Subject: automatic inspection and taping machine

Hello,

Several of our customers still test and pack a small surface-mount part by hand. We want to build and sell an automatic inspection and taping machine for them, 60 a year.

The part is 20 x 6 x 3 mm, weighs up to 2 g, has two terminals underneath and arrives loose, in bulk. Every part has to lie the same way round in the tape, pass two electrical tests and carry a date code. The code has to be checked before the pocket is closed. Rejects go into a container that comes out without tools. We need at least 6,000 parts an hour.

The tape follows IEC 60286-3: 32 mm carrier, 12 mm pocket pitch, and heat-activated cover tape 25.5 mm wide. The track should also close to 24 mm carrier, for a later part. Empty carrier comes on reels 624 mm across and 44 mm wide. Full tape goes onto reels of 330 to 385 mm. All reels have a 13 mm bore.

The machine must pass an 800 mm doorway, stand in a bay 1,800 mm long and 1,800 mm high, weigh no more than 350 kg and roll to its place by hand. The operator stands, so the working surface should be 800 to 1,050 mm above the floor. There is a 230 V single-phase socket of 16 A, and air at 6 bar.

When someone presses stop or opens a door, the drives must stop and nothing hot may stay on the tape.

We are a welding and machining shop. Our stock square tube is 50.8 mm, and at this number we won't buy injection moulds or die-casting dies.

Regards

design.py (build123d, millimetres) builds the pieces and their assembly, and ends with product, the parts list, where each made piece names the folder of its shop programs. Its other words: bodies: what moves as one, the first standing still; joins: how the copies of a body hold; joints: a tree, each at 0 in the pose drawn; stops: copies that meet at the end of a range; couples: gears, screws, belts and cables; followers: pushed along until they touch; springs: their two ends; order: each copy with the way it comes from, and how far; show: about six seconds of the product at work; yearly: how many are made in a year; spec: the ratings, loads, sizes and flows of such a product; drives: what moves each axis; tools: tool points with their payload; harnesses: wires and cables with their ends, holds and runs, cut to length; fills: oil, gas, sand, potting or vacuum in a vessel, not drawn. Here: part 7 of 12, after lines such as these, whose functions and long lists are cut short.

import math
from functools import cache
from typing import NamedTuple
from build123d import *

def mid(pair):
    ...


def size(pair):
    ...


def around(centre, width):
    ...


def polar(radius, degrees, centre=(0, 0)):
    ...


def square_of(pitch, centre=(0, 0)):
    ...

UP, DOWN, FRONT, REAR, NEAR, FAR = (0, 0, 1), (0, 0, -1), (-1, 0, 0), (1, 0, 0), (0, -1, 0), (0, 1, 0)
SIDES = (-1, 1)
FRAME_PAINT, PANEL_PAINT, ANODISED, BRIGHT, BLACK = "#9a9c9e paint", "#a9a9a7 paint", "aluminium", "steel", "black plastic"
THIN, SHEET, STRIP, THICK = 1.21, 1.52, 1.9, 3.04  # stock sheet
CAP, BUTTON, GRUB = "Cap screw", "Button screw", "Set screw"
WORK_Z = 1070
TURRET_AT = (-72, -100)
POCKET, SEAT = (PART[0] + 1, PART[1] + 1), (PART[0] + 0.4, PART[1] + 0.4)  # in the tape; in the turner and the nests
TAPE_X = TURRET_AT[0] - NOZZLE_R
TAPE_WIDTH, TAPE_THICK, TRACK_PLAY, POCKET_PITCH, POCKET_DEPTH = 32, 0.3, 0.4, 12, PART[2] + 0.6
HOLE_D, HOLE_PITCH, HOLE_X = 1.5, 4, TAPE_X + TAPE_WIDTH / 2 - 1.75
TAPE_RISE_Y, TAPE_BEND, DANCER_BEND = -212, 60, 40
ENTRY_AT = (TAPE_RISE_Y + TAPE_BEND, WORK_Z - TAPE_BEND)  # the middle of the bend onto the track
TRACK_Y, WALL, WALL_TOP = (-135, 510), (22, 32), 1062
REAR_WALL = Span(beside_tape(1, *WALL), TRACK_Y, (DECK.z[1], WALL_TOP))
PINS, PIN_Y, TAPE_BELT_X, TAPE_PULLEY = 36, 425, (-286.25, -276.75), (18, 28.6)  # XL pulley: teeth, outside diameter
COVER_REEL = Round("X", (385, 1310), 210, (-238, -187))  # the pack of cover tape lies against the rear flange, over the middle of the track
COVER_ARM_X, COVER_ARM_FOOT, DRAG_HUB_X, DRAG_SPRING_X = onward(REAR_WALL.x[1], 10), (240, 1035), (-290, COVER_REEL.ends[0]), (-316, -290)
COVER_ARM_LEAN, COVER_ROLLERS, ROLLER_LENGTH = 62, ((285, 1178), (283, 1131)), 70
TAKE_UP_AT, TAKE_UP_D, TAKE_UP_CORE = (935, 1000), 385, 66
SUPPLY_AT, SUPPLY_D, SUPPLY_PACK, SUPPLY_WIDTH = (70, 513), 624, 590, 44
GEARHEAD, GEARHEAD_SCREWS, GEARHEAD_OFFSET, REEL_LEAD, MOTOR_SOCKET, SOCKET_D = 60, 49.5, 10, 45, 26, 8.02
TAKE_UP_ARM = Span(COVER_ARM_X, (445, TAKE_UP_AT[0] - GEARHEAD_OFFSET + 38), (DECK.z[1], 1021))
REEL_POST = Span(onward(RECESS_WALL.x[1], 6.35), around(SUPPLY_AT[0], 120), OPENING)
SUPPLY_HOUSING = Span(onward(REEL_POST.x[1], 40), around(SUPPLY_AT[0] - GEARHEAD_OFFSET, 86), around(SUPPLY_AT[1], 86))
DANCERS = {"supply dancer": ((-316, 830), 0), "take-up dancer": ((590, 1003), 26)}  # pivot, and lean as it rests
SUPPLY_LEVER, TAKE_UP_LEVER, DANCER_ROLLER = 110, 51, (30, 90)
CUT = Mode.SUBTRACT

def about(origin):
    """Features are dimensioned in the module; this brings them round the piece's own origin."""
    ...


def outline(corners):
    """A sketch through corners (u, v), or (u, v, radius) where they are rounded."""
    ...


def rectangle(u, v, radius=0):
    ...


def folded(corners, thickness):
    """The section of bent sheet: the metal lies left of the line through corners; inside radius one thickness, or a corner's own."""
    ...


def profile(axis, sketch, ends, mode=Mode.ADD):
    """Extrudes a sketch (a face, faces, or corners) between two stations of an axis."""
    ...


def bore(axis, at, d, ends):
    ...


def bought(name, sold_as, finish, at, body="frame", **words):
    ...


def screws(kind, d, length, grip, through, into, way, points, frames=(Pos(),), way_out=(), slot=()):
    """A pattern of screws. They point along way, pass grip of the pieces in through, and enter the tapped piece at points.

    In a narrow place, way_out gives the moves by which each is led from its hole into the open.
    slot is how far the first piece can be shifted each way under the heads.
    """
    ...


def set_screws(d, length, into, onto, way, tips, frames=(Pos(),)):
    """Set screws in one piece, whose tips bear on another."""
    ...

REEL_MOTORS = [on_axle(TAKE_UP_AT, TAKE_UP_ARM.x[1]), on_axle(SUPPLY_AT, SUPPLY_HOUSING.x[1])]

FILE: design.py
def tape_corners():
    """The carrier's upper face, from the supply reel round the dancer, up through the table and along the track to the take-up core."""
    lift, (pivot, _) = POCKET_DEPTH + 0.6, DANCERS["supply dancer"]
    bends = [(SUPPLY_AT, SUPPLY_PACK / 2 + lift), ((pivot[0] + DANCER_BEND - DANCER_ROLLER[0] / 2 - lift, pivot[1] - SUPPLY_LEVER), DANCER_BEND),
             (ENTRY_AT, TAPE_BEND), ((TRACK_Y[1] + 2, ENTRY_AT[1]), TAPE_BEND), (TAKE_UP_AT, TAKE_UP_CORE / 2 + lift)]
    normals = [math.degrees(math.atan2(b[1] - a[1], b[0] - a[0]) + math.acos((a_radius - b_radius) / math.dist(a, b)))
               for (a, a_radius), (b, b_radius) in zip(bends, bends[1:])]
    corners = [(*polar(radius / math.cos(math.radians(size(turn) / 2)), mid(turn), centre), radius)
               for (centre, radius), turn in zip(bends[1:], zip(normals, normals[1:]))]
    return [polar(bends[0][1], normals[0], SUPPLY_AT), *corners, polar(bends[-1][1], normals[-1], TAKE_UP_AT)]


@bought("Carrier tape", "carrier tape 32, pitch 12, IEC 60286-3", BLACK, Pos(TAPE_X, PIN_Y, WORK_Z), "shift", grams=30, material="PS", prop=True, flexible=True)
def make_carrier_tape():
    corners, across = tape_corners(), around(0, TAPE_WIDTH)
    closed = outline(corners).outer_wire()
    path = Wire(closed.edges().sort_by(SortBy.LENGTH)[:-1])
    way = 1 if path.position_at(0).Y < path.position_at(1).Y else -1
    first = path.param_at_point((TURRET_AT[1], WORK_Z)) * path.length % POCKET_PITCH  # a pocket stands under the loading nozzle
    stations = [(first + POCKET_PITCH * k) / path.length for k in range(1, int(path.length / POCKET_PITCH) - 1)]
    frames = [Plane(path.position_at(u), path.tangent_at(u) * way, UP) for u in stations]
    with BuildPart() as part, about(Pos(0, PIN_Y, WORK_Z)):
        profile("X", folded(corners[::-1], TAPE_THICK), across)
        outer = outline(rectangle(around(0, POCKET[1] + 2 * TAPE_THICK), (-POCKET_DEPTH, -0.05)))
        inner = outline(rectangle(around(0, POCKET[1]), (TAPE_THICK - POCKET_DEPTH, 1)))
        profile("X", [frame * outer for frame in frames], around(0, POCKET[0] + 2 * TAPE_THICK))
        profile("X", [frame * inner for frame in frames], around(0, POCKET[0]), CUT)
        holes = [(side * (HOLE_X - TAPE_X), PIN_Y + HOLE_PITCH * k) for side in SIDES for k in range(-20, 21)]
        bore("Z", holes, HOLE_D, around(WORK_Z, 2))
    return part.part


screws(CAP, 5, 12, 4.5, ["Cover arm"], "Rear wall", FRONT, [(COVER_ARM_X[0], *polar(r, COVER_ARM_LEAN, COVER_ARM_FOOT)) for r in (-11, 14)])
screws(CAP, 5, 12, 4.5, ["Cover arm"], "Roller plate", FRONT, [(COVER_ARM_X[0], *polar(r, COVER_ARM_LEAN, COVER_ARM_FOOT)) for r in (130, 160)])
screws(CAP, 5, 12, 4.5, ["Take-up arm"], "Rear wall", FRONT, [(REAR_WALL.x[1], y, z) for y in (455, 500) for z in around(mid(TAKE_UP_ARM.z), 24)])
for carrier, motor in zip(("Take-up arm", "Supply housing"), REEL_MOTORS):
    screws(CAP, 4, 35, 26, ["Reel motor case"], carrier, UP, [(*at, 0) for at in square_of(GEARHEAD_SCREWS, (0, -GEARHEAD_OFFSET))], [motor])
screws(BUTTON, 3, 6, THIN, ["Motor box"], "Take-up arm", NEAR, [(mid(TAKE_UP_ARM.x), TAKE_UP_ARM.y[1], z) for z in (995, 1026)])
screws(CAP, 5, 35, 30, ["Supply housing"], "Reel post", FRONT, [(REEL_POST.x[1], *at) for at in square_of(72, (mid(SUPPLY_HOUSING.y), SUPPLY_AT[1]))])
set_screws(5, 8, "Cover arm", "Cover spindle", DOWN, [(mid(COVER_ARM_X), COVER_REEL.at[0], COVER_REEL.at[1] + 6)])
